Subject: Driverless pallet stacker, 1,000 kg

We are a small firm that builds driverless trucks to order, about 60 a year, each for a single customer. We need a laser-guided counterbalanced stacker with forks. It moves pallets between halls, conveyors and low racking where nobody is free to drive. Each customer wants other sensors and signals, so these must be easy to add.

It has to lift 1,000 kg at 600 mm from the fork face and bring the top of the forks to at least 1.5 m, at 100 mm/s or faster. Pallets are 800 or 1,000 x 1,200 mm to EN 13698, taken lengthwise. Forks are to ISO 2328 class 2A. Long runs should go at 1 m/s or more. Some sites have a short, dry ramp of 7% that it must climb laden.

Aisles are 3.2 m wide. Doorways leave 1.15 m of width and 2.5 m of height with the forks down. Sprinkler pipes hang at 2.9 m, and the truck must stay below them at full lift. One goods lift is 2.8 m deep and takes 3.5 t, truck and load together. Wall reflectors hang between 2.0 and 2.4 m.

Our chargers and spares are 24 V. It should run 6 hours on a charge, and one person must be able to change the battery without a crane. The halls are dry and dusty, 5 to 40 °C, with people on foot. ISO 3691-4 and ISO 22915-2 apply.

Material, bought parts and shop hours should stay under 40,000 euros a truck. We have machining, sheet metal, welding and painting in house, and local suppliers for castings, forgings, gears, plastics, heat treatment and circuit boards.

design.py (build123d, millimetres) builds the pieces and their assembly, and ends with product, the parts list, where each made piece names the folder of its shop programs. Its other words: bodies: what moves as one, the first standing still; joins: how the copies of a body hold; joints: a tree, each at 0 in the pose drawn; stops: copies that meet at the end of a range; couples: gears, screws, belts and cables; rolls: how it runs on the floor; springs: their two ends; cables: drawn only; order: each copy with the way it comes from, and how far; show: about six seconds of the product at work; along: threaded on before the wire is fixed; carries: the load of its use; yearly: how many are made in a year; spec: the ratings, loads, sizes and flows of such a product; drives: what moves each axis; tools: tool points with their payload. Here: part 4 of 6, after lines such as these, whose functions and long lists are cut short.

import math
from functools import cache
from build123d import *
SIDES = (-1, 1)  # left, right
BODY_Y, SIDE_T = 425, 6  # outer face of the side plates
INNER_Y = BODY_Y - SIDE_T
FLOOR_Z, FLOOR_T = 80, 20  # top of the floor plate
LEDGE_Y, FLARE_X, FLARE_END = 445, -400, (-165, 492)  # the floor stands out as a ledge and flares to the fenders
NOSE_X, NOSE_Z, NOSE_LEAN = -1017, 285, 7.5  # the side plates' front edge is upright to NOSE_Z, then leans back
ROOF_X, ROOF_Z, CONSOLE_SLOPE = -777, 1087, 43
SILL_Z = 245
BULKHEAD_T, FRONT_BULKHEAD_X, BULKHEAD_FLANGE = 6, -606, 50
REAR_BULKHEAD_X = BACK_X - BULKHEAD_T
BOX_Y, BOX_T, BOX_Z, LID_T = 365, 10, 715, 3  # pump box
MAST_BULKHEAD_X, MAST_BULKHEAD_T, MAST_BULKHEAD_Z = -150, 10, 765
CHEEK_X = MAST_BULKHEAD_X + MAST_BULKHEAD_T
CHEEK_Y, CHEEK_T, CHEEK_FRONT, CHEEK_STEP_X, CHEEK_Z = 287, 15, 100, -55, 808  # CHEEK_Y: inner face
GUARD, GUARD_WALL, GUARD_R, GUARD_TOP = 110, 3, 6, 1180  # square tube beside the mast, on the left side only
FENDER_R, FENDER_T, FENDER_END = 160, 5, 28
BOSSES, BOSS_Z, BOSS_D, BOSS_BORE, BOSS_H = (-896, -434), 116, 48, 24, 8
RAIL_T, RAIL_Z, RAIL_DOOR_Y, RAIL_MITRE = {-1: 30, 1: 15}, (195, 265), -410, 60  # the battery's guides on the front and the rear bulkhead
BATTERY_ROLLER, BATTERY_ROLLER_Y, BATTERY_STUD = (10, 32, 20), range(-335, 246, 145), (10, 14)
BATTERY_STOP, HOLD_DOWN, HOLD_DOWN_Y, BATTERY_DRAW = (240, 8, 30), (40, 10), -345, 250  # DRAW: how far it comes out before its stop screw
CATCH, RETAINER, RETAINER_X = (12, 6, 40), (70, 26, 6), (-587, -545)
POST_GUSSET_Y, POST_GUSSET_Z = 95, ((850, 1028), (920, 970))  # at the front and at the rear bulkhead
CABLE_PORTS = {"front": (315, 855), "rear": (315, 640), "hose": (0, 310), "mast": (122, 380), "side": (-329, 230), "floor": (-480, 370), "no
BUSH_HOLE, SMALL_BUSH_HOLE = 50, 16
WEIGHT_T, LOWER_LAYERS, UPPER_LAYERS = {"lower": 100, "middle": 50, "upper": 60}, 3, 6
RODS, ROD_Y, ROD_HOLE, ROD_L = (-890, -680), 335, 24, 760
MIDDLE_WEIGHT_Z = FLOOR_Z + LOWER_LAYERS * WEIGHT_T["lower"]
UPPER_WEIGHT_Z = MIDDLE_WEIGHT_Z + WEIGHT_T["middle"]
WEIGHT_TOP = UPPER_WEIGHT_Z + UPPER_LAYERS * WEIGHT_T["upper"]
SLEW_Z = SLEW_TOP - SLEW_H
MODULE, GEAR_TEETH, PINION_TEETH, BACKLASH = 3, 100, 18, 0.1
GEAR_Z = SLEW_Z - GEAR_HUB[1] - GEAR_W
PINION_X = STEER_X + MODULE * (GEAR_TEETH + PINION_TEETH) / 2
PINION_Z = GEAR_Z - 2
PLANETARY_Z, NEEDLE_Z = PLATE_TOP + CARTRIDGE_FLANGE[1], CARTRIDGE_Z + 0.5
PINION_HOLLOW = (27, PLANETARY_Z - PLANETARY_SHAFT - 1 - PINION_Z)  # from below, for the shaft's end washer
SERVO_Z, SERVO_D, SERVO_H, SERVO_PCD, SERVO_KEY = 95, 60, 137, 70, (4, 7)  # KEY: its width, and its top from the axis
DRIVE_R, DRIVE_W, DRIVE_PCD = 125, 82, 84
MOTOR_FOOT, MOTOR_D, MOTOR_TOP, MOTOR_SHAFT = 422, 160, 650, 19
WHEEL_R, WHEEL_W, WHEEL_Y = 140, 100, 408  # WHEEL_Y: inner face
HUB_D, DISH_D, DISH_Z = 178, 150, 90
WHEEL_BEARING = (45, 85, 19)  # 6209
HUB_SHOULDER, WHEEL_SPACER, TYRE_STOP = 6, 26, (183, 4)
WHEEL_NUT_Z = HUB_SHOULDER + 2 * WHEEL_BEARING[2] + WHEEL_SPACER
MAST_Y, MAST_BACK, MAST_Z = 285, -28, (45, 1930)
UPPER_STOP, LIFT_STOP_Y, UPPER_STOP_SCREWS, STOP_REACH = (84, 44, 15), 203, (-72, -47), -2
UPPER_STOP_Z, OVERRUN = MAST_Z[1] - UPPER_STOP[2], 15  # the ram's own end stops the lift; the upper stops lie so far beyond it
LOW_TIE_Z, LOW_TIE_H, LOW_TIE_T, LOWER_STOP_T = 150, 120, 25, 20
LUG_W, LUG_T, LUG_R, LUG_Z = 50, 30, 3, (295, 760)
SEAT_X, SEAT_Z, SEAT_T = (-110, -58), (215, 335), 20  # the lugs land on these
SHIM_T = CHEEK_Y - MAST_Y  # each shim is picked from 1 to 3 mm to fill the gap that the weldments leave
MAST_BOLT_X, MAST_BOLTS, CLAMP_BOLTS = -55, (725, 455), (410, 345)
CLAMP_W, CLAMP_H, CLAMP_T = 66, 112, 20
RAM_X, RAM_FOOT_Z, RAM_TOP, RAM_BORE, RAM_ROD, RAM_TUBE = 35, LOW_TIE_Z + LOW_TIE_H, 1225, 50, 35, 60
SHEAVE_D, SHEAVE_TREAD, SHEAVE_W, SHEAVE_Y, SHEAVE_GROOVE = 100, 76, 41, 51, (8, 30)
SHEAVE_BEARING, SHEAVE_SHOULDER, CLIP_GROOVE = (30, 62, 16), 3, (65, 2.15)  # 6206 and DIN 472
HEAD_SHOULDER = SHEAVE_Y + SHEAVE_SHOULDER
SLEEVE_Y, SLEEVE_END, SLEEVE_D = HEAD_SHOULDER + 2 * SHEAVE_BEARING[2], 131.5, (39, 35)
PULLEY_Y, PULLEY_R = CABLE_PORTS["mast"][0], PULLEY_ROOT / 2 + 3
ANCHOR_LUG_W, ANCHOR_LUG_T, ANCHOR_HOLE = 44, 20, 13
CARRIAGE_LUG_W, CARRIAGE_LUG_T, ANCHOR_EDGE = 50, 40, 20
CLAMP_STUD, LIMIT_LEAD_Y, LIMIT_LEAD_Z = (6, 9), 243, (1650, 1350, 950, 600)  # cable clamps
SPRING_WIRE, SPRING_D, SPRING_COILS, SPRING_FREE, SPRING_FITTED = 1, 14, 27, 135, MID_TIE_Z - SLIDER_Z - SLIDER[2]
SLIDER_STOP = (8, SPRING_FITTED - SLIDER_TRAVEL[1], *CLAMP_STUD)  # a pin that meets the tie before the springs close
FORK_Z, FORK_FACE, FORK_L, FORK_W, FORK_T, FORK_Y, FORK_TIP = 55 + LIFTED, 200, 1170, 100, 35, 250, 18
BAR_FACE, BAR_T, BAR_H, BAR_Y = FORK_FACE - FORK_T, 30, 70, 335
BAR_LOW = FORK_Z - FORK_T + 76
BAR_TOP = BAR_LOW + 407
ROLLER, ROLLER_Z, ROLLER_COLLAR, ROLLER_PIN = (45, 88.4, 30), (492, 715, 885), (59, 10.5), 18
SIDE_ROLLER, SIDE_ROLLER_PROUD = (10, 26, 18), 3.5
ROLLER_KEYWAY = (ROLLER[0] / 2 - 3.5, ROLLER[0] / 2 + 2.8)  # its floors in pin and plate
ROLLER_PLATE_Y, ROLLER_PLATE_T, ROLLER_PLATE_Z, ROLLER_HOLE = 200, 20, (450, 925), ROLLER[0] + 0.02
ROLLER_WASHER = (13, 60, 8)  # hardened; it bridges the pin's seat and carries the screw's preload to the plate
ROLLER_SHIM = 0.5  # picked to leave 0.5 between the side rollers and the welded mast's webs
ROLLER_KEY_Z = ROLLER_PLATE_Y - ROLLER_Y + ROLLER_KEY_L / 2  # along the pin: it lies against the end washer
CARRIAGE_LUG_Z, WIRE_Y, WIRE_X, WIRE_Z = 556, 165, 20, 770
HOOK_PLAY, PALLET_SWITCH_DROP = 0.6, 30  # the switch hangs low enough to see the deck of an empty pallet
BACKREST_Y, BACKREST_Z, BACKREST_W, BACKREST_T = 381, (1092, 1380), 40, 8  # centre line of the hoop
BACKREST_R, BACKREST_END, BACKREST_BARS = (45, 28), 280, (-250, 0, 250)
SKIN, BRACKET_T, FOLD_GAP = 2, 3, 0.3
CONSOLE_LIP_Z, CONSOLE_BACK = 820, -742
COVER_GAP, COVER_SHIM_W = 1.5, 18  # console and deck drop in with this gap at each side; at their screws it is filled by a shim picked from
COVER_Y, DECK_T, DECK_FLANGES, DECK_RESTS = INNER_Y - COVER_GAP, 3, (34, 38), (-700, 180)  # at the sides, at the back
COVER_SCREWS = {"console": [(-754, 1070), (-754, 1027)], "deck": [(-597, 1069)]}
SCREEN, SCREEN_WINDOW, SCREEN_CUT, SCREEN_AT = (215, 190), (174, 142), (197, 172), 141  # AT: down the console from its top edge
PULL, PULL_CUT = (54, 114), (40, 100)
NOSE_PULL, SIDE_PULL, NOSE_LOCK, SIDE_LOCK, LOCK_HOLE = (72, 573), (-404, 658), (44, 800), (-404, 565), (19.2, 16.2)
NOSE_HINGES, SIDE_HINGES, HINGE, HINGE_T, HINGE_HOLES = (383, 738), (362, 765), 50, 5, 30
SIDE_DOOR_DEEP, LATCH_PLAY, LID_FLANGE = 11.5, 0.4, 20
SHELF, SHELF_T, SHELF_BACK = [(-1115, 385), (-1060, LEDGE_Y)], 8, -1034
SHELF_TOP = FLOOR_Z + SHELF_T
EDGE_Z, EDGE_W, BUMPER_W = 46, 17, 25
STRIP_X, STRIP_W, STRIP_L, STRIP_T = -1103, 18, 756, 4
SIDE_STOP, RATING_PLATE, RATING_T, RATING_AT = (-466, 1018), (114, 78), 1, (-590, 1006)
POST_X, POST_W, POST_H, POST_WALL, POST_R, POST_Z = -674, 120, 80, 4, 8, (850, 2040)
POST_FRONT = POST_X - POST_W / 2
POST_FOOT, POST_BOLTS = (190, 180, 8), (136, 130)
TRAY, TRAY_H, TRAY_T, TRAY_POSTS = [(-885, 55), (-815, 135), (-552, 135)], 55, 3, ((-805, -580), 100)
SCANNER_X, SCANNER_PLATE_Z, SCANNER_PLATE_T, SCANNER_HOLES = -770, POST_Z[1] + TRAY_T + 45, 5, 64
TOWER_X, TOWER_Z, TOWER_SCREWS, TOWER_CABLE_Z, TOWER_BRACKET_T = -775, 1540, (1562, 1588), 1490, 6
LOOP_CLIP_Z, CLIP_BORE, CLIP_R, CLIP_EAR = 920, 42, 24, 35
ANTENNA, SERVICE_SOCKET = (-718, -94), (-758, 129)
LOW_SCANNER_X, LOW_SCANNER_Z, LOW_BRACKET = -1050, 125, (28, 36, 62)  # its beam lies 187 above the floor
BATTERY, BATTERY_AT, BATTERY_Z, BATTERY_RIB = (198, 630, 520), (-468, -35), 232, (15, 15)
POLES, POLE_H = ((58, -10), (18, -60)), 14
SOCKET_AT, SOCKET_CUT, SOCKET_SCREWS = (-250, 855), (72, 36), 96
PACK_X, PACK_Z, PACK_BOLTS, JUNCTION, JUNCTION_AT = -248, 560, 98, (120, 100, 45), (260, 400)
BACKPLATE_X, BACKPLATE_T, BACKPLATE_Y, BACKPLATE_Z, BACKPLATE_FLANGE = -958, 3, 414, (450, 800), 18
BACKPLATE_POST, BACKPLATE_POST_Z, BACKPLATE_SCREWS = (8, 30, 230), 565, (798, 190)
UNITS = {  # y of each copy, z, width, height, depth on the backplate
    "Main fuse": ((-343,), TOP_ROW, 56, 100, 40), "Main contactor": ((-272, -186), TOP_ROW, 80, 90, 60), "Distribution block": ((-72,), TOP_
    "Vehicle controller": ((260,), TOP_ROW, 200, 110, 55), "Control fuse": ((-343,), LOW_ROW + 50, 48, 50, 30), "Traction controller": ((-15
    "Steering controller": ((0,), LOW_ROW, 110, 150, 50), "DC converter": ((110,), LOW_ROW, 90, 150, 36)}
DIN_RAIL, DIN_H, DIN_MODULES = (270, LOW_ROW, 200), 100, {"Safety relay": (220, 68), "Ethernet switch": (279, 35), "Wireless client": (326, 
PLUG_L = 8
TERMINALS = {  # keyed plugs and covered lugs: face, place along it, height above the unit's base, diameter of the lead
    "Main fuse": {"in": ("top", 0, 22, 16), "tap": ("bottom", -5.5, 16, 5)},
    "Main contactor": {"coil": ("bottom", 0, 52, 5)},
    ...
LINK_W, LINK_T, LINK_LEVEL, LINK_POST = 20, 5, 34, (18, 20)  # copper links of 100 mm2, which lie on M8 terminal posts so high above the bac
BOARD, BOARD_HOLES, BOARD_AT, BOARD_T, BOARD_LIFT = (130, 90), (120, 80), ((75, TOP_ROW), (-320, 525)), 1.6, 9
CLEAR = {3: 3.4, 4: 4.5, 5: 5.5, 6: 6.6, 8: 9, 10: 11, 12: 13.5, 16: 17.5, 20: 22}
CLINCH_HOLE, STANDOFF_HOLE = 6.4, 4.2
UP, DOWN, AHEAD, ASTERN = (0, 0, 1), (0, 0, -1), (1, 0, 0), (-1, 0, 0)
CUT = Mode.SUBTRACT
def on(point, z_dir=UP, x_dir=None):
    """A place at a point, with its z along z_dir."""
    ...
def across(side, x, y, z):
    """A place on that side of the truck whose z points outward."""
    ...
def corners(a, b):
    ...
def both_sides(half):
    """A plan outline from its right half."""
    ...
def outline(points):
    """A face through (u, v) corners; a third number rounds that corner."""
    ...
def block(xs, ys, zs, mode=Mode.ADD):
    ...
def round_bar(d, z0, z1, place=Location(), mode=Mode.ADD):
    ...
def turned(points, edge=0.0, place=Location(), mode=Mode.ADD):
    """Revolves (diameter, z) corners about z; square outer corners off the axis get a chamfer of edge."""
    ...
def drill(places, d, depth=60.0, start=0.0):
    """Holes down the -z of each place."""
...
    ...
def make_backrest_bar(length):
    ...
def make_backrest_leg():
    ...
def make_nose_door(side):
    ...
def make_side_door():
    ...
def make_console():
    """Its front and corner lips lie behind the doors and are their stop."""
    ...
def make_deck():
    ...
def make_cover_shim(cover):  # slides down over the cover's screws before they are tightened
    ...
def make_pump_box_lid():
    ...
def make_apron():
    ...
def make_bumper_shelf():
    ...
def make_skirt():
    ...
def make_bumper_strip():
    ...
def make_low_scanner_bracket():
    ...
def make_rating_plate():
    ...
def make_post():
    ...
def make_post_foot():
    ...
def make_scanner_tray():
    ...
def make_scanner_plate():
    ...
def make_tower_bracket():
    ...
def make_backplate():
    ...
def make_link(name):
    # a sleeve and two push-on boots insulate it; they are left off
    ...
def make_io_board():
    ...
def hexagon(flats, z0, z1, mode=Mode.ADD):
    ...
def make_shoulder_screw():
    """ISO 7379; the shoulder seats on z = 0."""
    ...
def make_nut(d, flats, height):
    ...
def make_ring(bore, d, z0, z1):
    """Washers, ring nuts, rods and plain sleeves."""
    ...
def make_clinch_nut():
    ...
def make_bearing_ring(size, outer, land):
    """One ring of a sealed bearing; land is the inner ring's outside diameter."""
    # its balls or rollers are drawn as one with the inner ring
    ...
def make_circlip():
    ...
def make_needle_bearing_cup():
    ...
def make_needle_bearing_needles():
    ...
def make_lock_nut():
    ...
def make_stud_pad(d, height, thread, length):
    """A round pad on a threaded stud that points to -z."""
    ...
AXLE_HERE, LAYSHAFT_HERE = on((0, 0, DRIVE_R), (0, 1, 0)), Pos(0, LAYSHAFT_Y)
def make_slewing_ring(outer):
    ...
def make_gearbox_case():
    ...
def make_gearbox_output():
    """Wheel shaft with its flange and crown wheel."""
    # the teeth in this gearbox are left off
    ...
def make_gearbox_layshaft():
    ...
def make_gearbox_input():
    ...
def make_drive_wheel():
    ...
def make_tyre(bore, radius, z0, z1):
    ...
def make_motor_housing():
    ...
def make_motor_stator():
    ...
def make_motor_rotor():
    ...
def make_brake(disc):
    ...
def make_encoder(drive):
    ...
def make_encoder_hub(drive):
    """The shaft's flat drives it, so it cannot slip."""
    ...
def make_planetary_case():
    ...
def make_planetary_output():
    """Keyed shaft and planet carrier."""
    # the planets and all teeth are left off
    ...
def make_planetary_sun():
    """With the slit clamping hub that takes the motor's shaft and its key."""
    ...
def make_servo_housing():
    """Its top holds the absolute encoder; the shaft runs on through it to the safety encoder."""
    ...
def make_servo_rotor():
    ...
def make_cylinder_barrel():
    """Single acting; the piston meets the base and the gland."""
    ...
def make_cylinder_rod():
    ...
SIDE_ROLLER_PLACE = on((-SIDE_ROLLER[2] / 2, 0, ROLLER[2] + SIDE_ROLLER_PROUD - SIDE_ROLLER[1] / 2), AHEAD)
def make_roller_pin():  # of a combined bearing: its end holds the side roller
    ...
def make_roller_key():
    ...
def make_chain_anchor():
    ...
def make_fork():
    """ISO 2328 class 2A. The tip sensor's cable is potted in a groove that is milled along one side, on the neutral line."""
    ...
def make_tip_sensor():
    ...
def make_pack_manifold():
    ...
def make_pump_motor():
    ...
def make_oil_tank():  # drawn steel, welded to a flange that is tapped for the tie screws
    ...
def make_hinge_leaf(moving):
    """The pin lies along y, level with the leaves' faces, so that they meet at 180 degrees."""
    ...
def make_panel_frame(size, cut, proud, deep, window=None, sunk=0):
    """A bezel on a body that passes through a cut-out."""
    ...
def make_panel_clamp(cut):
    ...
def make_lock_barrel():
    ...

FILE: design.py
@cache
def make_stop_box(lid):
    z0, z1 = (22, 48) if lid else (0, 22)
    with BuildPart() as box:
        with BuildSketch(Plane.XY.offset(z0)):
            RectangleRounded(68, 68, 5)
        extrude(amount=z1 - z0)
        with BuildSketch(Plane.XY.offset(2.5)):
            RectangleRounded(63, 63, 3)
        extrude(amount=43, mode=CUT)
        if lid:
            round_bar(29, z1, z1 + 6)
            block((-15, 15), (-18, 18), (14, z1 - 2))  # contact blocks
            drill([Pos(*p, z1) for p in corners(55, 55)], 6, 1.5)
        else:
            drill(heads("Stop box screw", STOP_BOXES[0])[:2], CLEAR[4])
            round_bar(SMALL_BUSH_HOLE + 2, 0, 3, mode=CUT)
    return box.part


def plugs(name):
    for which, (*_, d) in TERMINALS.get(name, {}).items():
        turned([(0, 0), (d + 5, 0), (d + 5, PLUG_L - 2), (d + 2, PLUG_L), (0, PLUG_L)], place=terminal(name, which))


@cache
def make_flanged_unit(w, h, d, flange, holes, fins=0, name=None):
    """An electrical unit whose housing stands on a base with screw ears."""
    with BuildPart() as unit:
        with BuildSketch():
            RectangleRounded(w, h, 3)
        extrude(amount=flange)
        with BuildSketch():
            RectangleRounded(w - 24, h, 1)
        extrude(amount=d)
        if fins:
            with Locations((0, 0, d)), GridLocations((w - 24) / (fins + 1), 0, fins, 1):
                Box(6, h - 50, 12, mode=CUT)
        drill([Pos(*p, flange) for p in holes], CLEAR[5])
        plugs(name)
        for post in link_posts(name):  # each stands 2 proud in a bay that is open toward its link
            with Locations(post * Pos(-LINK_W / 2 - 1, 0, -2)):
                Box(2 * LINK_W, LINK_W + 2, d, align=(Align.MIN, Align.CENTER, Align.MIN), mode=CUT)
            drill([post], *LINK_POST)
    return unit.part


@cache
def make_link_post():
    d, high = LINK_POST
    with BuildPart() as post:
        round_bar(d, -high, 0)
        drill([Pos()], 8, high - 3)
    return post.part


def make_unit(name):
    return make_flanged_unit(*UNITS[name][2:], 5, tuple(unit_holes(name)), UNITS[name][2] // 20 * name.endswith(("controller", "converter")), name)


@cache
def make_din_rail():  # TS 35 x 7.5
    with BuildPart() as rail:
        with BuildSketch(Plane.YZ):
            add(outline([(-13.5, 0), (13.5, 0), (13.5, 6.5), (17.5, 6.5), (17.5, 7.5), (12.5, 7.5), (12.5, 1), (-12.5, 1), (-12.5, 7.5), (-17.5, 7.5), (-17.5, 6.5), (-13.5, 6.5)]))
        extrude(amount=DIN_RAIL[2] / 2, both=True)
        drill(heads("Rail screw, thread lock", on_backplate(*DIN_RAIL[:2])), CLEAR[5])
    return rail.part


@cache
def make_din_module(name):
    w, h = DIN_MODULES[name][1] / 2, DIN_H / 2
    with BuildPart() as module:
        with BuildSketch(Plane.YZ):
            add(outline([(-h, 3), (h, 3), (h, 72), (28, 72), (28, 84), (-28, 84), (-28, 72), (-h, 72)]))
            foot = [(18.5, 3), (16.9, 5.5), (16.9, 6.5), (17.6, 6.5), (17.6, 7.5)]  # two sprung latches with a lead-in
            add(outline([*foot, *[(-y, z) for y, z in reversed(foot)]]), mode=CUT)
            with Locations(*[(s * 21.5, 3) for s in SIDES]):
                Rectangle(2.5, 26, align=(Align.CENTER, Align.MIN), mode=CUT)
            with Locations(*[(s * 17.6, 7.5) for s in SIDES]):
                Rectangle(1.5, 21.5, align=(Align.CENTER, Align.MIN), mode=CUT)
        extrude(amount=w, both=True)
        plugs(name)
    return module.part


@cache
def make_battery():
    (w, length, h), (rib, high), door = BATTERY, BATTERY_RIB, -BATTERY[1] / 2
    stop, lip = heads("Battery stop screw", BATTERY_PLACE)[0].position.Y, RAIL_Z[1] - BATTERY_Z
    with BuildPart() as battery:
        with BuildSketch():
            RectangleRounded(w, length, 6)
        extrude(amount=h)
        block((6 - w / 2, 40 - w / 2), (door - RETAINER[1], door), (lip - 12, lip))  # lip for the retainer
        block((w / 2 - rib, w / 2), (stop + 5 + BATTERY_DRAW, length / 2 - 6), (h, h + high))  # rib for the hold-down and its stop screw
        with BuildSketch(Plane.XY.offset(h / 2)):  # bow handle
            with Locations((0, door)):
                RectangleRounded(140, 96, 20)
                RectangleRounded(116, 72, 8, mode=CUT)
        extrude(amount=9, both=True)
        block((-60, 12), (door - 28, door), (h - 110, h - 74))  # charge socket
        block((-56, 8), (door - 28, door - 8), (h - 106, h - 78), CUT)
        for p in POLES:
            round_bar(28, h, h + POLE_H, Pos(*p))
        block((-60, 60), (60, 220), (h, h + POLE_H))  # protection electronics
        drill(heads("Battery screw", BATTERY_PLACE)[1:], 8, RETAINER[2] + 12)
    return battery.part


@cache
def make_battery_stud():  # of a stud roller
    (thread, length), (bore, _, w) = BATTERY_STUD, BATTERY_ROLLER
    with BuildPart() as stud:
        turned([(0, -length), (thread, -length), (thread, 0), (20, 0), (20, 1), (bore, 1), (bore, w - 2), (18, w - 2), (18, w + 1), (0, w + 1)])
        hexagon(6, w - 3, w + 1, CUT)
    return stud.part


@cache
def make_battery_roller():
    bore, d, w = BATTERY_ROLLER
    with BuildPart() as roller:
        turned([(bore + 0.06, 1.1), (d, 1.1), (d, w + 1), (19, w + 1), (19, w - 2.1), (bore + 0.06, w - 2.1)], 0.5)
    return roller.part


@cache
def make_battery_connector(plug):
    w, h = SOCKET_CUT[0] / 2 - 0.5, SOCKET_CUT[1] / 2 - 0.5
    with BuildPart() as half:
        if plug:
            block((-w, w), (-h, h), (-85, -25))
            block((3.98 - w, w - 3.98), (3.98 - h, h - 3.98), (-25, -5))  # its contacts are sprung
        else:
            with BuildSketch(Plane.XY.offset(-25)):
                RectangleRounded(2 * w, 2 * h, 3)
            extrude(amount=55)
            block((-SOCKET_SCREWS / 2 - 7, SOCKET_SCREWS / 2 + 7), (-h - 4, h + 4), (0, 4))
            block((4 - w, w - 4), (4 - h, h - 4), (-25, -5), CUT)
            drill([Pos(s * SOCKET_SCREWS / 2, 0, 4) for s in SIDES], CLEAR[5], 4)
    return half.part


@cache
def make_scanner_body():
    with BuildPart() as body:
        with BuildSketch():
            add(outline(both_sides([(-54, 52, 42), (54, 52, 8)])))
        extrude(amount=85)
        drill([on((*p, 0), DOWN) for p in corners(SCANNER_HOLES, SCANNER_HOLES)], 5, 10)
    return body.part


@cache
def make_scanner_hood():
    with BuildPart() as hood:
        with BuildSketch(Plane.XY.offset(85)):
            add(outline(both_sides([(-44, 44, 40), (54, 44, 8)])))
        extrude(amount=16)
        turned([(0, 101), (104, 101), (104, 108), (64, 120), (57, 160), (48, 167), (0, 167)], place=Pos(-4, 0))
        with BuildSketch(Plane.XY.offset(101)):
            add(outline(both_sides([(0, 44), (54, 44, 8)])))
        extrude(amount=6)
    return hood.part


@cache
def make_low_scanner():
    with BuildPart() as scanner:
        with BuildSketch(), Locations((10, 0)):
            RectangleRounded(60, 60, 5)
        extrude(amount=46)
        turned([(0, 46), (58, 46), (50, 86), (0, 86)], place=Pos(10, 0))
        drill(heads("Low scanner screw", Pos(LOW_SCANNER_X, 0, LOW_SCANNER_Z)), 4, 14)
    return scanner.part


TRAY_SENSOR_HEAD = Pos(4, 0, 68) * Rot(Y=-75)


@cache
def make_tray_sensor():
    """On its swivel arm, whose stem passes through the tray's wall."""
    with BuildPart() as sensor:
        turned([(0, -12), (12, -12), (12, 0), (22, 0), (22, 14), (16, 14), (16, 44), (22, 44), (22, 66), (14, 66), (14, 83), (0, 83)])
        turned([(0, -14), (24, -14), (24, 16), (20, 16), (20, 56), (0, 56)], 1.5, TRAY_SENSOR_HEAD)
    return sensor.part


@cache
def make_side_sensor():
    with BuildPart() as sensor:
        with BuildSketch():
            RectangleRounded(48, 16, 4)
        extrude(amount=12)
        round_bar(14, 12, 22)
        drill([Pos(s * 18, 0, 12) for s in SIDES], CLEAR[3])
    return sensor.part


@cache
def make_tower_base():
    with BuildPart() as base:
        turned([(0, -14), (16, -14), (16, 0), (22, 0), (22, 5), (18, 5), (18, 54), (44, 54), (46, 60), (46, 168), (0, 168)])
        with Locations((0, 0, 150)), PolarLocations(23, 10):  # the sounder's slots
            Box(4, 3, 14, mode=CUT)
    return base.part


@cache
def make_antenna():
    with BuildPart() as antenna:
        turned([(0, -12), (12, -12), (12, 0), (26, 0), (26, 12), (20, 20), (20, 110), (16, 118), (15, 196), (0, 198)])
    return antenna.part


@cache
def make_height_encoder():
    with BuildPart() as encoder:
        block((0, 4), (-40, 10), (5, 115))
        block((0, 66), (-40, 10), (28, 92))
        round_bar(10, 92, 104, Pos(WIRE_X - MAST_BACK, 0))
        drill(heads("Height encoder screw", Pos(MAST_BACK, WIRE_Y, LOW_TIE_Z)), CLEAR[5])
    return encoder.part


@cache
def make_distributor():
    with BuildPart() as box:
        with BuildSketch():
            RectangleRounded(BAR_T - 4, 290, 4)
        extrude(amount=30)
        drill(heads("Distributor screw", Pos(BAR_FACE - BAR_T / 2, 0, BAR_LOW + BAR_H)), CLEAR[5])
    return box.part


@cache
def make_cable_clip():
    ring = on((-CLIP_R, 0, 0), (0, 1, 0))
    with BuildPart() as clip:
        round_bar(2 * CLIP_R, -8, 8, ring)
        block((-TOWER_BRACKET_T, 0), (-8, 8), (0, CLIP_EAR + 9))
        round_bar(CLIP_BORE, -8, 8, ring, CUT)
        drill([on((0, 0, CLIP_EAR), ASTERN)], CLEAR[4], TOWER_BRACKET_T, -TOWER_BRACKET_T)
    return clip.part


@cache
def make_cable_clamp(reach):  # holds the cable, which runs along x, so far from its seat
    with BuildPart() as clamp:
        add(make_stud_pad(14, reach + 9, *CLAMP_STUD))
        round_bar(6.2, -7, 7, on((0, 0, reach), AHEAD), CUT)
    return clamp.part


@cache
def make_side_edge(side):
    line = [(x, side * y) for x, y in LEDGE]
    band = lambda a, b: outline([*inset(line, -side * a), *inset(line, -side * b)[::-1]])
    with BuildPart() as edge:
        extrude(Pos(0, 0, EDGE_Z) * band(0, EDGE_W), amount=FLOOR_Z - 4 - EDGE_Z, dir=UP)
        outer = edge.faces().sort_by(Axis.Y)[:: side][-2:]
        fillet([e for f in outer for e in f.edges() if e.length > 100], 8)
        extrude(Pos(0, 0, EDGE_Z) * band(-22, 0), amount=FLOOR_Z - FLOOR_T - EDGE_Z, dir=UP)
        drill(heads("Edge screw"), 6, 33)
    return edge.part

@cache
def make_bumper():
    line = round_the_nose([*SHELF, (NOSE_X - 6, LEDGE_Y)])
    band = lambda a, b: outline([*inset(line, a), *inset(line, b)[::-1]])
    with BuildPart() as bumper:
        extrude(Pos(0, 0, EDGE_Z) * band(-1, -EDGE_W), amount=SHELF_TOP - 2 - EDGE_Z, dir=UP)
        with BuildSketch(Plane.XZ):  # the switching lip
            with Locations((SHELF[0][0] - BUMPER_W + 14, (EDGE_Z + SHELF_TOP) / 2 - 1)):
                Ellipse(14, 18)
            with Locations((SHELF[0][0] - 2, 0)):
                Rectangle(20, 2 * SHELF_TOP, align=(Align.MIN, Align.CENTER), mode=CUT)
        extrude(amount=SHELF[0][1] - 2, both=True)
        extrude(Pos(0, 0, EDGE_Z) * band(-1, 22), amount=FLOOR_Z - EDGE_Z, dir=UP)
        drill(heads("Bumper screw"), 5, 30)
    return bumper.part


# ================================================================ Where every copy stands
def pair(x, y, z):
    return [Pos(x, s * y, z) for s in SIDES]


def up(places, z):
    return [at * Pos(0, 0, z) for at in places]


def stack(kind, z, layers):
    """Counterweight plates; those on the left are turned over."""
    return [Pos(0, 0, z + (k + 0.5) * WEIGHT_T[kind]) * Rot(X=90 - 90 * s) for k in range(layers) for s in SIDES]


HERE = [Pos()]
PINION_TURN, BACKREST_X = 180 / PINION_TEETH, FORK_FACE - BACKREST_W / 2
RAM_PLACE, PACK_PLACE, ANCHORS = Pos(RAM_X, 0, RAM_FOOT_Z), Pos(PACK_X, 0, PACK_Z), FIXED_ANCHORS + MOVING_ANCHORS
WHEEL_BEARINGS = [at * Pos(0, 0, z) for at in WHEELS for z in (HUB_SHOULDER, WHEEL_NUT_Z - WHEEL_BEARING[2])]
SHEAVE_BEARINGS = [at * Pos(0, 0, HEAD_SHOULDER + k * SHEAVE_BEARING[2]) for at in HEAD_ENDS for k in (0, 1)]
PLACES = {
    "Floor plate": HERE,
    "Left side plate": HERE,
    "Right side plate": HERE,
    "Front bulkhead": HERE,
    "Rear bulkhead": HERE,
    "Post gusset": pair(0, POST_GUSSET_Y, 0),
    "Mast bulkhead": HERE,
    "Pump box side": pair(0, BOX_Y - BOX_T / 2, 0),
    "Mast cheek": pair(0, CHEEK_Y + CHEEK_T / 2, 0),
    "Mast seat": pair(0, CHEEK_Y - SEAT_T / 2, 0),
    "Fender": pair(0, (WHEEL_Y + WHEEL_W + BOX_Y) / 2, WHEEL_R),
    "Sill": [Pos(0, y, SILL_Z) for y in (-INNER_Y, BOX_Y)],
    "Mast guard": [GUARD_PLACE],
    "Guard cap": up([GUARD_PLACE], GUARD_TOP - WHEEL_R - FENDER_R),
    "Jacking boss": [across(s, x, BODY_Y, BOSS_Z) for s in SIDES for x in BOSSES],
    "Jacking pad": JACKING_PADS,
    "Stub axle": WHEELS,
    "Front battery rail": HERE,
    "Rear battery rail": HERE,
    "Battery stop": [Pos(REAR_BULKHEAD_X - 2 - BATTERY_STOP[0] / 2, BATTERY_ENDS[1] + 1, RAIL_Z[1])],
    "Battery hold-down": HERE,
    "Battery retainer": heads("Battery screw")[:1],
    "Door catch": [Pos(REAR_BULKHEAD_X, SIDE_DOOR_DEEP - BODY_Y + FOLD_GAP, SIDE_LOCK[1])],
    "Console rest": pair(*nose(-3, INNER_Y - CATCH[1] / 2, CONSOLE_LIP_Z)),
    "Deck rest": [*pair(DECK_RESTS[0], INNER_Y - CATCH[1] / 2, ROOF_Z - DECK_FLANGES[0]),
                  *[Pos(REAR_BULKHEAD_X - CATCH[1] / 2, s * DECK_RESTS[1], DECK_RIM - DECK_FLANGES[1]) * Rot(Z=90 * s) for s in SIDES]],
    "Backplate post": [Pos(BACKPLATE_X + BACKPLATE_T, s * INNER_Y, BACKPLATE_POST_Z) * Rot(X=90 - 90 * s) for s in SIDES],
    "Drive pillar": PILLAR_PLACES,
    "Apron rail": HERE,
    "Lower counterweight": stack("lower", FLOOR_Z, LOWER_LAYERS),
    "Middle counterweight": stack("middle", MIDDLE_WEIGHT_Z, 1),
    "Well guard": HERE,
    "Upper counterweight": stack("upper", UPPER_WEIGHT_Z, UPPER_LAYERS),
    "Bay counterweight": HERE,
    "Drive plate": HERE,
    "Steering gear": [on_steering(GEAR_Z)],
    "Steering pinion": [Pos(PINION_X, 0, PINION_Z) * Rot(Z=PINION_TURN)],
    "Pinion cartridge": [CARTRIDGE_PLACE],
    "Cable arm": HERE,
    "Wheel hub": WHEELS,
    "Hub cap": WHEELS,
    "Inner wheel spacer": up(WHEELS, HUB_SHOULDER + WHEEL_BEARING[2]),
    "Outer wheel spacer": up(WHEELS, HUB_SHOULDER + WHEEL_BEARING[2]),
    "Left mast channel": [channel_place(-1)],
    "Right mast channel": [channel_place(1)],
    "Top tie": [Pos(0, 0, MAST_Z[1])],
    "Upper stop": pair(0, LIFT_STOP_Y, UPPER_STOP_Z),
    "Limit switch bracket": HERE,
    "Middle tie": HERE,
    "Lower tie": HERE,
    "Mast lug": pair(0, MAST_Y - LUG_T / 2, 0),
    "Mast shim": pair(0, MAST_Y + SHIM_T / 2, 0),
    "Mast clamp plate": [on((MAST_BOLT_X, s * (CHEEK_Y + CHEEK_T + CLAMP_T / 2) + CLAMP_T / 2, sum(CLAMP_BOLTS) / 2), (0, -1, 0)) for s in SIDES],
    "Cylinder foot": [Pos(0, 0, RAM_FOOT_Z)],
    "Foot gusset": HERE,
    "Mast anchor lug": FIXED_ANCHORS,
    "Lower stop": pair(MAST_BACK - LOW_TIE_T / 2, LIFT_STOP_Y, LOW_TIE_Z),
    "Crosshead": [HEAD_PLACE],
    "Chain sheave": up(HEAD_ENDS, SHEAVE_Y),
    "Pulley sleeve": up(HEAD_ENDS, SLEEVE_Y),
    "Cable pulley": up(HEAD_ENDS, PULLEY_Y),
    "Keeper": KEEPERS,
    "Tensioner slider": SLIDERS,
    "Tensioner stop": [at * SLIDER_STOP_PLACE for at in SLIDERS],
    "Tensioner spring": [Pos(at.position) * Pos(0, 0, -SPRING_FITTED) for at in GUIDES],
    "Upper fork bar": [Pos(BAR_FACE, 0, BAR_TOP)],
    "Lower fork bar": [Pos(BAR_FACE, 0, BAR_LOW)],
    "Roller plate": pair(0, ROLLER_PLATE_Y + ROLLER_PLATE_T / 2, 0),
    "Carriage anchor lug": MOVING_ANCHORS,
    "Backrest hoop": [Pos(BACKREST_X, 0, 0)],
    "Backrest rail": [on((BACKREST_X, 0, BACKREST_Z[0]), (0, 1, 0))],
    "Backrest bar": [Pos(BACKREST_X, y, sum(BACKREST_Z) / 2) for y in BACKREST_BARS],
    "Backrest leg": pair(0, BAR_Y + BACKREST_T / 2, 0),
    "Left nose door": HERE,
    "Right nose door": HERE,
    "Side door": HERE,
    "Console": HERE,
    "Deck": HERE,
    **{f"{cover.title()} shim": pair(x, INNER_Y - COVER_GAP / 2, z) for cover, ((x, z), *_) in COVER_SCREWS.items()},
    "Pump box lid": HERE,
    "Apron": HERE,
    "Bumper shelf": HERE,
    "Skirt": HERE,
    "Bumper strip": [Pos(STRIP_X, 0, SHELF_TOP)],
    "Low scanner bracket": HERE,
    "Rating plate": [across(-1, RATING_AT[0], BODY_Y, RATING_AT[1])],
    "Post": [Pos(POST_X, 0, POST_Z[0])],
    "Post foot": [on((FRONT_BULKHEAD_X, 0, POST_Z[0] + POST_FOOT[1] / 2), ASTERN)],
    "Scanner tray": HERE,
    "Scanner plate": HERE,
    "Tower bracket": HERE,
    "Backplate": HERE,
    "IO board": BOARD_PLACES,
    **{name: [start for start, _ in links] for name, links in LINKS.items()},
    "Counterweight rod": up(ROD_PLACES, ROD_L - WEIGHT_TOP + FLOOR_Z - FLOOR_T),
    "Rod washer": ROD_PLACES,
    "Rod nut": up(ROD_PLACES, 3),
    "Anchor nut": [*up(ANCHORS, ANCHOR_LUG_T), *up(FIXED_ANCHORS, -10.8), *up(MOVING_ANCHORS, ANCHOR_LUG_T - CARRIAGE_LUG_T - 10.8)],
    "Post nut": [at * Pos(0, 0, -POST_FOOT[2] - BULKHEAD_T) * Rot(X=180) for at in heads("Post screw")],
    "Stem nut": [*up(TRAY_SENSORS, -TRAY_T - 6), Pos(*ANTENNA, ROOF_Z - DECK_T - 6), Pos(*SERVICE_SOCKET, ROOF_Z - SKIN - 6)],
    "Tower nut": [Pos(TOWER_X, 0, TOWER_Z - TOWER_BRACKET_T - 8)],
    "Clinch nut": [at * Rot(X=180) for at in (*up(heads("Hinge screw")[2 * len(HINGES):], -HINGE_T - SKIN), *up(heads("Cover screw")[:4], COVER_Y - SKIN - BODY_Y))],
    "Deck nut": [at * Rot(X=180) for at in (*up(heads("Cover screw")[4:6], COVER_Y - DECK_T - BODY_Y), *up(heads("Cover screw")[6:], -BULKHEAD_T - DECK_T))],
    "Unit nut": [at * Rot(X=180) for at in (*up(heads("Unit screw"), -5 - BACKPLATE_T), *up(heads("Rail screw, thread lock"), -1 - BACKPLATE_T))],
    "Board standoff": up(heads("Board screw"), -BOARD_T - BOARD_LIFT - BACKPLATE_T),
    "Pinion washer": [Pos(PINION_X, 0, PINION_Z + PINION_HOLLOW[1] - 4)],
    "Pulley washer": up(HEAD_ENDS, SLEEVE_END),
    "Tensioner guide screw": GUIDES,
    "Pillar washer": up(heads("Pillar screw"), -6),
    "Roller washer": up(heads("Roller screw, thread lock"), -ROLLER_WASHER[2]),
    "Roller shim": up(ROLLERS, -ROLLER_COLLAR[1] - ROLLER_SHIM),
    "Roller key": [at * on((0, ROLLER_KEYWAY[0], ROLLER_KEY_Z), (0, 1, 0), UP) for at in ROLLERS],
    "Backplate washer": up(heads("Backplate screw, thread lock"), -1.6),
    "Link washer": up(heads("Link screw"), -1.6),
    "Tray standoff": up(TRAY_STANDOFFS, TRAY_T),
    "Wheel bearing inner ring": WHEEL_BEARINGS,
    "Wheel bearing outer ring": WHEEL_BEARINGS,
    "Axle nut": up(WHEELS, WHEEL_NUT_Z),
    "Load tyre band": WHEELS,
    "Load tyre": WHEELS,
    "Sheave bearing inner ring": SHEAVE_BEARINGS,
    "Sheave bearing outer ring": SHEAVE_BEARINGS,
    "Sheave circlip": up(HEAD_ENDS, SLEEVE_Y + 0.05),
    "Mast roller inner ring": ROLLERS,
    "Mast roller": ROLLERS,
    "Mast side roller": [at * SIDE_ROLLER_PLACE for at in ROLLERS],
    "Battery roller stud": BATTERY_ROLLERS,
    "Battery roller": BATTERY_ROLLERS,
    "Slewing inner ring": [on_steering(SLEW_Z)],
    "Slewing outer ring": [on_steering(SLEW_Z)],
    "Gearbox case": [on_steering(0)],
    "Gearbox output shaft": [DRIVE_AXLE],
    "Gearbox layshaft": [on_steering(0) * LAYSHAFT_HERE],
    "Gearbox input pinion": [on_steering(0)],
    "Gearbox bearing": [DRIVE_AXLE * Pos(0, 0, z) for z in (52.1, 124.1)],
    "Gearbox seal": [DRIVE_AXLE * Pos(0, 0, 37)],
    "Drive wheel": [DRIVE_AXLE],
    "Drive tyre": [DRIVE_AXLE],
    "Traction motor housing": [on_steering(0)],
    "Traction motor stator": [on_steering(0)],
    "Traction motor rotor": [on_steering(0)],
    "Motor bearing": [on_steering(z) for z in (MOTOR_FOOT - 6, MOTOR_TOP - 21)],
    "Brake body": [on_steering(MOTOR_TOP)],
    "Brake disc": [on_steering(MOTOR_TOP)],
    "Traction encoder": [ENCODER_PLACES["traction"]],
    "Traction encoder hub": [ENCODER_PLACES["traction"]],
    "Planetary gearbox": [PINION_AXIS],
    "Planetary output shaft": [PINION_AXIS * Rot(Z=PINION_TURN)],
    "Planetary sun": [PINION_AXIS],
    "Needle bearing cup": [Pos(PINION_X, 0, NEEDLE_Z)],
    "Needle bearing needles": [Pos(PINION_X, 0, NEEDLE_Z)],
    "Steering motor housing": [SERVO_PLACE],
    "Steering motor stator": [SERVO_PLACE],
    "Steering motor rotor": [SERVO_PLACE],
    "Steering encoder": [ENCODER_PLACES["steering"]],
    "Steering encoder hub": [ENCODER_PLACES["steering"]],
    "Steering stop buffer": STOP_POSTS,
    "Anti-tip pad": [at * Rot(X=180) for at in TIP_PADS],
    "Lift cylinder barrel": [RAM_PLACE],
    "Lift cylinder rod": [RAM_PLACE],
    "Chain anchor": ANCHORS,
    "Fork": pair(0, FORK_Y, 0),
    "Fork tip sensor": [at * TIP_SENSOR_PLACE for at in pair(0, FORK_Y, 0)],
    "Pump manifold": [PACK_PLACE],
    "Pump motor": [PACK_PLACE],
    "Oil tank": [PACK_PLACE],
    "Lowering valve": [PACK_PLACE * Pos(-20, 0, 60)],
    "Pressure sensor": [PACK_PLACE * Pos(17, 0, 60)],
    "Hinge frame leaf": HINGES,
    "Hinge door leaf": HINGES,
    "Flush pull": PULLS,
    "Flush pull clamp": PULLS,
    "Lock barrel": LOCKS,
    "Lock nut": LOCKS,
    "Lock plug": LOCKS,
    "Nose lock tongue": LOCKS[:2],
    "Side lock tongue": LOCKS[2:],
    "Touchscreen": [on_console(0, SCREEN_AT)],
    "Touchscreen glass": [on_console(0, SCREEN_AT)],
    "Touchscreen clamp": [on_console(0, SCREEN_AT)],
    "Emergency stop button": SWITCHES[:1],
    "Emergency stop head": up(SWITCHES[:1], 10),
    "Mode selector": SWITCHES[1:2],
    "Key switch": SWITCHES[2:],
    "Push button": BUTTONS,
    "Switch nut": SWITCHES + BUTTONS,
    "Stop box base": STOP_BOXES,
    "Stop box lid": STOP_BOXES,
    "Side emergency stop head": up(STOP_BOXES, 54),
    "Navigation scanner": [Pos(SCANNER_X, 0, SCANNER_PLATE_Z + SCANNER_PLATE_T)],
    "Navigation scanner window": [Pos(SCANNER_X, 0, SCANNER_PLATE_Z + SCANNER_PLATE_T)],
    "Obstacle scanner": [Pos(LOW_SCANNER_X, 0, LOW_SCANNER_Z)],
    "Tray sensor": TRAY_SENSORS,
    "Tray sensor lens": [at * TRAY_SENSOR_HEAD for at in TRAY_SENSORS],
    "Tray sensor pivot": up(TRAY_SENSORS, 83),
    "Side sensor": [SIDE_SENSOR],
    "Lift limit switch": LIMIT_TIPS,
    "Limit switch nut": LIMIT_SWITCHES,
    "Mast cable clamp": [at * SLIDER_CLAMP for at in SLIDERS] + LIMIT_LEAD_CLAMPS,
    "Carriage cable clamp": [on((RAM_X + PULLEY_R, s * ROLLER_PLATE_Y, WIRE_Z), (0, -s, 0), UP) for s in SIDES],
    "Signal tower base": [Pos(TOWER_X, 0, TOWER_Z)],
    "Signal tower green lamp": [Pos(TOWER_X, 0, TOWER_Z)],
    "Signal tower red lamp": [Pos(TOWER_X, 0, TOWER_Z)],
    "Signal tower cap": [Pos(TOWER_X, 0, TOWER_Z)],
    "Antenna": [Pos(*ANTENNA, ROOF_Z)],
    "Service socket": [Pos(*SERVICE_SOCKET, ROOF_Z)],
    "Height encoder": [Pos(MAST_BACK, WIRE_Y, LOW_TIE_Z)],
    "Wire pin": [on((WIRE_X, ROLLER_PLATE_Y, WIRE_Z), (0, -1, 0))],
    "Carriage distributor": [Pos(BAR_FACE - BAR_T / 2, 0, BAR_LOW + BAR_H)],
    "Pallet switch": [on((BAR_FACE, 0, CARRIAGE_LUG_Z - PALLET_SWITCH_DROP), AHEAD)],
    "Battery": [BATTERY_PLACE],
    "Battery socket": [on((FRONT_BULKHEAD_X, *SOCKET_AT), ASTERN)],
    "Battery plug": [on((FRONT_BULKHEAD_X, *SOCKET_AT), ASTERN)],
    "DIN rail": [on_backplate(*DIN_RAIL[:2])],
    **UNIT_PLACES,
    **{f"{name} terminal": posts for name, posts in POST_PLACES.items()},
    "Cable clip": CLIPS,
    "Cable bush": [on((FRONT_BULKHEAD_X, *CABLE_PORTS["front"]), ASTERN), on((REAR_BULKHEAD_X, *CABLE_PORTS["rear"]), ASTERN), on((CHEEK_X, *CABLE_PORTS["hose"]), AHEAD),
        *[on((CHEEK_X, s * CABLE_PORTS["mast"][0], CABLE_PORTS["mast"][1]), AHEAD) for s in SIDES]],
    "Small cable bush": [on((MAST_BULKHEAD_X, *CABLE_PORTS["side"]), ASTERN), *pair(*CABLE_PORTS["floor"], FLOOR_Z), on((POST_FRONT, 0, TOWER_CABLE_Z), ASTERN),
        *[at * Rot(X=180) for at in up(STOP_BOXES, -SIDE_T)], on((*CABLE_PORTS["nose"], FLOOR_Z - FLOOR_T), DOWN)],
    "Left safety edge": HERE,
    "Right safety edge": HERE,
    "Bumper": HERE,
    **{name: screw[3] for name, screw in SCREWS.items()},
}

if __name__ == "__main__":
    assembly = Compound(children=[
        *[at * make_floor_plate() for at in PLACES["Floor plate"]],  # Floor plate
        *[at * make_side_plate(-1) for at in PLACES["Left side plate"]],  # Left side plate
        *[at * make_side_plate(1) for at in PLACES["Right side plate"]],  # Right side plate
        *[at * make_front_bulkhead() for at in PLACES["Front bulkhead"]],  # Front bulkhead
        *[at * make_rear_bulkhead() for at in PLACES["Rear bulkhead"]],  # Rear bulkhead
        *[at * make_post_gusset() for at in PLACES["Post gusset"]],  # Post gusset
        *[at * make_mast_bulkhead() for at in PLACES["Mast bulkhead"]],  # Mast bulkhead
        *[at * make_pump_box_side() for at in PLACES["Pump box side"]],  # Pump box side
        *[at * make_mast_cheek() for at in PLACES["Mast cheek"]],  # Mast cheek
        *[at * make_mast_seat() for at in PLACES["Mast seat"]],  # Mast seat
        *[at * make_fender() for at in PLACES["Fender"]],  # Fender
        *[at * make_sill() for at in PLACES["Sill"]],  # Sill
        *[at * make_mast_guard() for at in PLACES["Mast guard"]],  # Mast guard
        *[at * make_guard_cap() for at in PLACES["Guard cap"]],  # Guard cap
        *[at * make_jacking_boss() for at in PLACES["Jacking boss"]],  # Jacking boss
        *[at * make_jacking_pad() for at in PLACES["Jacking pad"]],  # Jacking pad
        *[at * make_stub_axle() for at in PLACES["Stub axle"]],  # Stub axle
        *[at * make_battery_rail(-1) for at in PLACES["Front battery rail"]],  # Front battery rail
        *[at * make_battery_rail(1) for at in PLACES["Rear battery rail"]],  # Rear battery rail
        *[at * make_battery_stop() for at in PLACES["Battery stop"]],  # Battery stop
        *[at * make_battery_hold_down() for at in PLACES["Battery hold-down"]],  # Battery hold-down
        *[at * make_battery_retainer() for at in PLACES["Battery retainer"]],  # Battery retainer
        *[at * make_door_catch() for at in PLACES["Door catch"]],  # Door catch
        *[at * make_cover_rest() for at in PLACES["Console rest"]],  # Console rest
        *[at * make_cover_rest() for at in PLACES["Deck rest"]],  # Deck rest
        *[at * make_backplate_post() for at in PLACES["Backplate post"]],  # Backplate post
        *[at * make_drive_pillar() for at in PLACES["Drive pillar"]],  # Drive pillar
        *[at * make_apron_rail() for at in PLACES["Apron rail"]],  # Apron rail
        *[at * make_lower_counterweight() for at in PLACES["Lower counterweight"]],  # Lower counterweight
        *[at * make_middle_counterweight() for at in PLACES["Middle counterweight"]],  # Middle counterweight
        *[at * make_well_guard() for at in PLACES["Well guard"]],  # Well guard
        *[at * make_upper_counterweight() for at in PLACES["Upper counterweight"]],  # Upper counterweight
        *[at * make_bay_counterweight() for at in PLACES["Bay counterweight"]],  # Bay counterweight
        *[at * make_drive_plate() for at in PLACES["Drive plate"]],  # Drive plate
        *[at * make_steering_gear() for at in PLACES["Steering gear"]],  # Steering gear
        *[at * make_steering_pinion() for at in PLACES["Steering pinion"]],  # Steering pinion
        *[at * make_pinion_cartridge() for at in PLACES["Pinion cartridge"]],  # Pinion cartridge
        *[at * make_cable_arm() for at in PLACES["Cable arm"]],  # Cable arm
        *[at * make_wheel_hub() for at in PLACES["Wheel hub"]],  # Wheel hub
        *[at * make_hub_cap() for at in PLACES["Hub cap"]],  # Hub cap
        *[at * make_wheel_spacer(False) for at in PLACES["Inner wheel spacer"]],  # Inner wheel spacer
        *[at * make_wheel_spacer(True) for at in PLACES["Outer wheel spacer"]],  # Outer wheel spacer
        *[at * make_mast_channel(-1) for at in PLACES["Left mast channel"]],  # Left mast channel
        *[at * make_mast_channel(1) for at in PLACES["Right mast channel"]],  # Right mast channel
        *[at * make_top_tie() for at in PLACES["Top tie"]],  # Top tie
        *[at * make_upper_stop() for at in PLACES["Upper stop"]],  # Upper stop
        *[at * make_limit_bracket() for at in PLACES["Limit switch bracket"]],  # Limit switch bracket
        *[at * make_middle_tie() for at in PLACES["Middle tie"]],  # Middle tie
        *[at * make_lower_tie() for at in PLACES["Lower tie"]],  # Lower tie
        *[at * make_mast_lug() for at in PLACES["Mast lug"]],  # Mast lug
        *[at * make_mast_shim() for at in PLACES["Mast shim"]],  # Mast shim
        *[at * make_mast_clamp() for at in PLACES["Mast clamp plate"]],  # Mast clamp plate
        *[at * make_cylinder_foot() for at in PLACES["Cylinder foot"]],  # Cylinder foot
        *[at * make_foot_gusset() for at in PLACES["Foot gusset"]],  # Foot gusset
        *[at * make_mast_anchor_lug() for at in PLACES["Mast anchor lug"]],  # Mast anchor lug
        *[at * make_lower_stop() for at in PLACES["Lower stop"]],  # Lower stop
        *[at * make_crosshead() for at in PLACES["Crosshead"]],  # Crosshead
        *[at * make_chain_sheave() for at in PLACES["Chain sheave"]],  # Chain sheave
        *[at * make_pulley_sleeve() for at in PLACES["Pulley sleeve"]],  # Pulley sleeve
        *[at * make_cable_pulley() for at in PLACES["Cable pulley"]],  # Cable pulley
        *[at * make_keeper() for at in PLACES["Keeper"]],  # Keeper
        *[at * make_tensioner_slider() for at in PLACES["Tensioner slider"]],  # Tensioner slider
        *[at * make_tensioner_spring() for at in PLACES["Tensioner spring"]],  # Tensioner spring
        *[at * make_stud_pad(*SLIDER_STOP) for at in PLACES["Tensioner stop"]],  # Tensioner stop
        *[at * make_fork_bar(True) for at in PLACES["Upper fork bar"]],  # Upper fork bar
        *[at * make_fork_bar(False) for at in PLACES["Lower fork bar"]],  # Lower fork bar
        *[at * make_roller_plate() for at in PLACES["Roller plate"]],  # Roller plate
        *[at * make_carriage_anchor_lug() for at in PLACES["Carriage anchor lug"]],  # Carriage anchor lug
        *[at * make_backrest_hoop() for at in PLACES["Backrest hoop"]],  # Backrest hoop
        *[at * make_backrest_bar(2 * BACKREST_END) for at in PLACES["Backrest rail"]],  # Backrest rail
        *[at * make_backrest_bar(BACKREST_Z[1] - BACKREST_Z[0] - BACKREST_T) for at in PLACES["Backrest bar"]],  # Backrest bar
        *[at * make_backrest_leg() for at in PLACES["Backrest leg"]],  # Backrest leg
        *[at * make_nose_door(-1) for at in PLACES["Left nose door"]],  # Left nose door
        *[at * make_nose_door(1) for at in PLACES["Right nose door"]],  # Right nose door
        *[at * make_side_door() for at in PLACES["Side door"]],  # Side door
        *[at * make_console() for at in PLACES["Console"]],  # Console
        *[at * make_deck() for at in PLACES["Deck"]],  # Deck
        *[at * make_cover_shim("console") for at in PLACES["Console shim"]],  # Console shim
        *[at * make_cover_shim("deck") for at in PLACES["Deck shim"]],  # Deck shim
        *[at * make_pump_box_lid() for at in PLACES["Pump box lid"]],  # Pump box lid
        *[at * make_apron() for at in PLACES["Apron"]],  # Apron
        *[at * make_bumper_shelf() for at in PLACES["Bumper shelf"]],  # Bumper shelf
        *[at * make_skirt() for at in PLACES["Skirt"]],  # Skirt
        *[at * make_bumper_strip() for at in PLACES["Bumper strip"]],  # Bumper strip
        *[at * make_low_scanner_bracket() for at in PLACES["Low scanner bracket"]],  # Low scanner bracket

        *[at * make_rating_plate() for at in PLACES["Rating plate"]],  # Rating plate
        *[at * make_post() for at in PLACES["Post"]],  # Post
        *[at * make_post_foot() for at in PLACES["Post foot"]],  # Post foot
        *[at * make_scanner_tray() for at in PLACES["Scanner tray"]],  # Scanner tray
        *[at * make_scanner_plate() for at in PLACES["Scanner plate"]],  # Scanner plate
        *[at * make_tower_bracket() for at in PLACES["Tower bracket"]],  # Tower bracket
        *[at * make_backplate() for at in PLACES["Backplate"]],  # Backplate
        *[at * make_io_board() for at in PLACES["IO board"]],  # IO board
        *[at * make_link("Supply link") for at in PLACES["Supply link"]],  # Supply link
        *[at * make_link("Traction link") for at in PLACES["Traction link"]],  # Traction link
        *[at * make_ring(0, 20, -ROD_L, 0) for at in PLACES["Counterweight rod"]],  # Counterweight rod
        *[at * make_ring(21, 37, 0, 3) for at in PLACES["Rod washer"]],  # Rod washer
        *[at * make_nut(20, 30, 18) for at in PLACES["Rod nut"]],  # Rod nut
        *[at * make_nut(12, 18, 10.8) for at in PLACES["Anchor nut"]],  # Anchor nut
        *[at * make_nut(10, 16, 8.4) for at in PLACES["Post nut"]],  # Post nut
        *[at * make_nut(12, 18, 6) for at in PLACES["Stem nut"]],  # Stem nut
        *[at * make_nut(16, 24, 8) for at in PLACES["Tower nut"]],  # Tower nut
        *[at * make_clinch_nut() for at in PLACES["Clinch nut"]],  # Clinch nut
        *[at * make_clinch_nut() for at in PLACES["Deck nut"]],  # Deck nut
        *[at * make_clinch_nut() for at in PLACES["Unit nut"]],  # Unit nut
        *[at * make_ring(3, STANDOFF_HOLE, 0, BOARD_LIFT + BACKPLATE_T) for at in PLACES["Board standoff"]],  # Board standoff
        *[at * make_ring(6.4, 25, 0, 4) for at in PLACES["Pinion washer"]],  # Pinion washer
        *[at * make_ring(13, 50, 0, 6) for at in PLACES["Pulley washer"]],  # Pulley washer
        *[at * make_shoulder_screw() for at in PLACES["Tensioner guide screw"]],  # Tensioner guide screw
        *[at * make_ring(13, 50, 0, 6) for at in PLACES["Pillar washer"]],  # Pillar washer
        *[at * make_ring(*ROLLER_WASHER[:2], 0, ROLLER_WASHER[2]) for at in PLACES["Roller washer"]],  # Roller washer
        *[at * make_ring(ROLLER[0], 55, 0, ROLLER_SHIM) for at in PLACES["Roller shim"]],  # Roller shim
        *[at * make_roller_key() for at in PLACES["Roller key"]],  # Roller key
        *[at * make_ring(8.4, 16, 0, 1.6) for at in PLACES["Backplate washer"]],  # Backplate washer
        *[at * make_ring(8.4, 16, 0, 1.6) for at in PLACES["Link washer"]],  # Link washer
        *[at * make_nut(6, 10, SCANNER_PLATE_Z - POST_Z[1] - TRAY_T) for at in PLACES["Tray standoff"]],  # Tray standoff
        *[at * make_bearing_ring(WHEEL_BEARING, False, 58) for at in PLACES["Wheel bearing inner ring"]],  # Wheel bearing inner ring
        *[at * make_bearing_ring(WHEEL_BEARING, True, 58) for at in PLACES["Wheel bearing outer ring"]],  # Wheel bearing outer ring
        *[at * make_lock_nut() for at in PLACES["Axle nut"]],  # Axle nut
        *[at * make_ring(HUB_D, HUB_D + 12, 0, WHEEL_W) for at in PLACES["Load tyre band"]],  # Load tyre band
        *[at * make_tyre(HUB_D + 12, WHEEL_R, 0, WHEEL_W) for at in PLACES["Load tyre"]],  # Load tyre
        *[at * make_bearing_ring(SHEAVE_BEARING, False, 41) for at in PLACES["Sheave bearing inner ring"]],  # Sheave bearing inner ring
        *[at * make_bearing_ring(SHEAVE_BEARING, True, 41) for at in PLACES["Sheave bearing outer ring"]],  # Sheave bearing outer ring
        *[at * make_circlip() for at in PLACES["Sheave circlip"]],  # Sheave circlip
        *[at * make_roller_pin() for at in PLACES["Mast roller inner ring"]],  # Mast roller inner ring
        *[at * make_bearing_ring(ROLLER, True, ROLLER_COLLAR[0]) for at in PLACES["Mast roller"]],  # Mast roller
        *[at * make_ring(SIDE_ROLLER[0] + 0.06, SIDE_ROLLER[1], 0, SIDE_ROLLER[2]) for at in PLACES["Mast side roller"]],  # Mast side roller
        *[at * make_battery_stud() for at in PLACES["Battery roller stud"]],  # Battery roller stud
        *[at * make_battery_roller() for at in PLACES["Battery roller"]],  # Battery roller
        *[at * make_slewing_ring(False) for at in PLACES["Slewing inner ring"]],  # Slewing inner ring
        *[at * make_slewing_ring(True) for at in PLACES["Slewing outer ring"]],  # Slewing outer ring
        *[at * make_gearbox_case() for at in PLACES["Gearbox case"]],  # Gearbox case
        *[at * make_gearbox_output() for at in PLACES["Gearbox output shaft"]],  # Gearbox output shaft
        *[at * make_gearbox_layshaft() for at in PLACES["Gearbox layshaft"]],  # Gearbox layshaft
        *[at * make_gearbox_input() for at in PLACES["Gearbox input pinion"]],  # Gearbox input pinion
        *[at * make_ring(40.04, 80, 0, 19.8) for at in PLACES["Gearbox bearing"]],  # Gearbox bearing
        *[at * make_ring(40, 62, 0, 8) for at in PLACES["Gearbox seal"]],  # Gearbox seal
        *[at * make_drive_wheel() for at in PLACES["Drive wheel"]],  # Drive wheel
        *[at * make_tyre(200, DRIVE_R, -DRIVE_W / 2, DRIVE_W / 2) for at in PLACES["Drive tyre"]],  # Drive tyre
        *[at * make_motor_housing() for at in PLACES["Traction motor housing"]],  # Traction motor housing
        *[at * make_motor_stator() for at in PLACES["Traction motor stator"]],  # Traction motor stator
        *[at * make_motor_rotor() for at in PLACES["Traction motor rotor"]],  # Traction motor rotor
        *[at * make_ring(25, 52, 0, 15) for at in PLACES["Motor bearing"]],  # Motor bearing
        *[at * make_brake(False) for at in PLACES["Brake body"]],  # Brake body
        *[at * make_brake(True) for at in PLACES["Brake disc"]],  # Brake disc
        *[at * make_encoder("traction") for at in PLACES["Traction encoder"]],  # Traction encoder
        *[at * make_encoder_hub("traction") for at in PLACES["Traction encoder hub"]],  # Traction encoder hub
        *[at * make_planetary_case() for at in PLACES["Planetary gearbox"]],  # Planetary gearbox
        *[at * make_planetary_output() for at in PLACES["Planetary output shaft"]],  # Planetary output shaft
        *[at * make_planetary_sun() for at in PLACES["Planetary sun"]],  # Planetary sun
        *[at * make_needle_bearing_cup() for at in PLACES["Needle bearing cup"]],  # Needle bearing cup
        *[at * make_needle_bearing_needles() for at in PLACES["Needle bearing needles"]],  # Needle bearing needles
        *[at * make_servo_housing() for at in PLACES["Steering motor housing"]],  # Steering motor housing
        *[at * make_ring(31, SERVO_D - 6, 20, 84) for at in PLACES["Steering motor stator"]],  # Steering motor stator
        *[at * make_servo_rotor() for at in PLACES["Steering motor rotor"]],  # Steering motor rotor
        *[at * make_encoder("steering") for at in PLACES["Steering encoder"]],  # Steering encoder
        *[at * make_encoder_hub("steering") for at in PLACES["Steering encoder hub"]],  # Steering encoder hub
        *[at * make_stud_pad(24, 26, 10, 15) for at in PLACES["Steering stop buffer"]],  # Steering stop buffer
        *[at * make_stud_pad(60, 35, 12, 18) for at in PLACES["Anti-tip pad"]],  # Anti-tip pad
        *[at * make_cylinder_barrel() for at in PLACES["Lift cylinder barrel"]],  # Lift cylinder barrel
        *[at * make_cylinder_rod() for at in PLACES["Lift cylinder rod"]],  # Lift cylinder rod
        *[at * make_chain_anchor() for at in PLACES["Chain anchor"]],  # Chain anchor
        *[at * make_fork() for at in PLACES["Fork"]],  # Fork
        *[at * make_tip_sensor() for at in PLACES["Fork tip sensor"]],  # Fork tip sensor
        *[at * make_pack_manifold() for at in PLACES["Pump manifold"]],  # Pump manifold
        *[at * make_pump_motor() for at in PLACES["Pump motor"]],  # Pump motor
        *[at * make_oil_tank() for at in PLACES["Oil tank"]],  # Oil tank
        *[at * make_stud_pad(38, 60, 20, 28) for at in PLACES["Lowering valve"]],  # Lowering valve
        *[at * make_stud_pad(22, 45, 12, 12) for at in PLACES["Pressure sensor"]],  # Pressure sensor
        *[at * make_hinge_leaf(False) for at in PLACES["Hinge frame leaf"]],  # Hinge frame leaf
        *[at * make_hinge_leaf(True) for at in PLACES["Hinge door leaf"]],  # Hinge door leaf
        *[at * make_panel_frame(PULL, PULL_CUT, 3, 15, (30, 84), 15) for at in PLACES["Flush pull"]],  # Flush pull
        *[at * make_panel_clamp(PULL_CUT) for at in PLACES["Flush pull clamp"]],  # Flush pull clamp
        *[at * make_lock_barrel() for at in PLACES["Lock barrel"]],  # Lock barrel
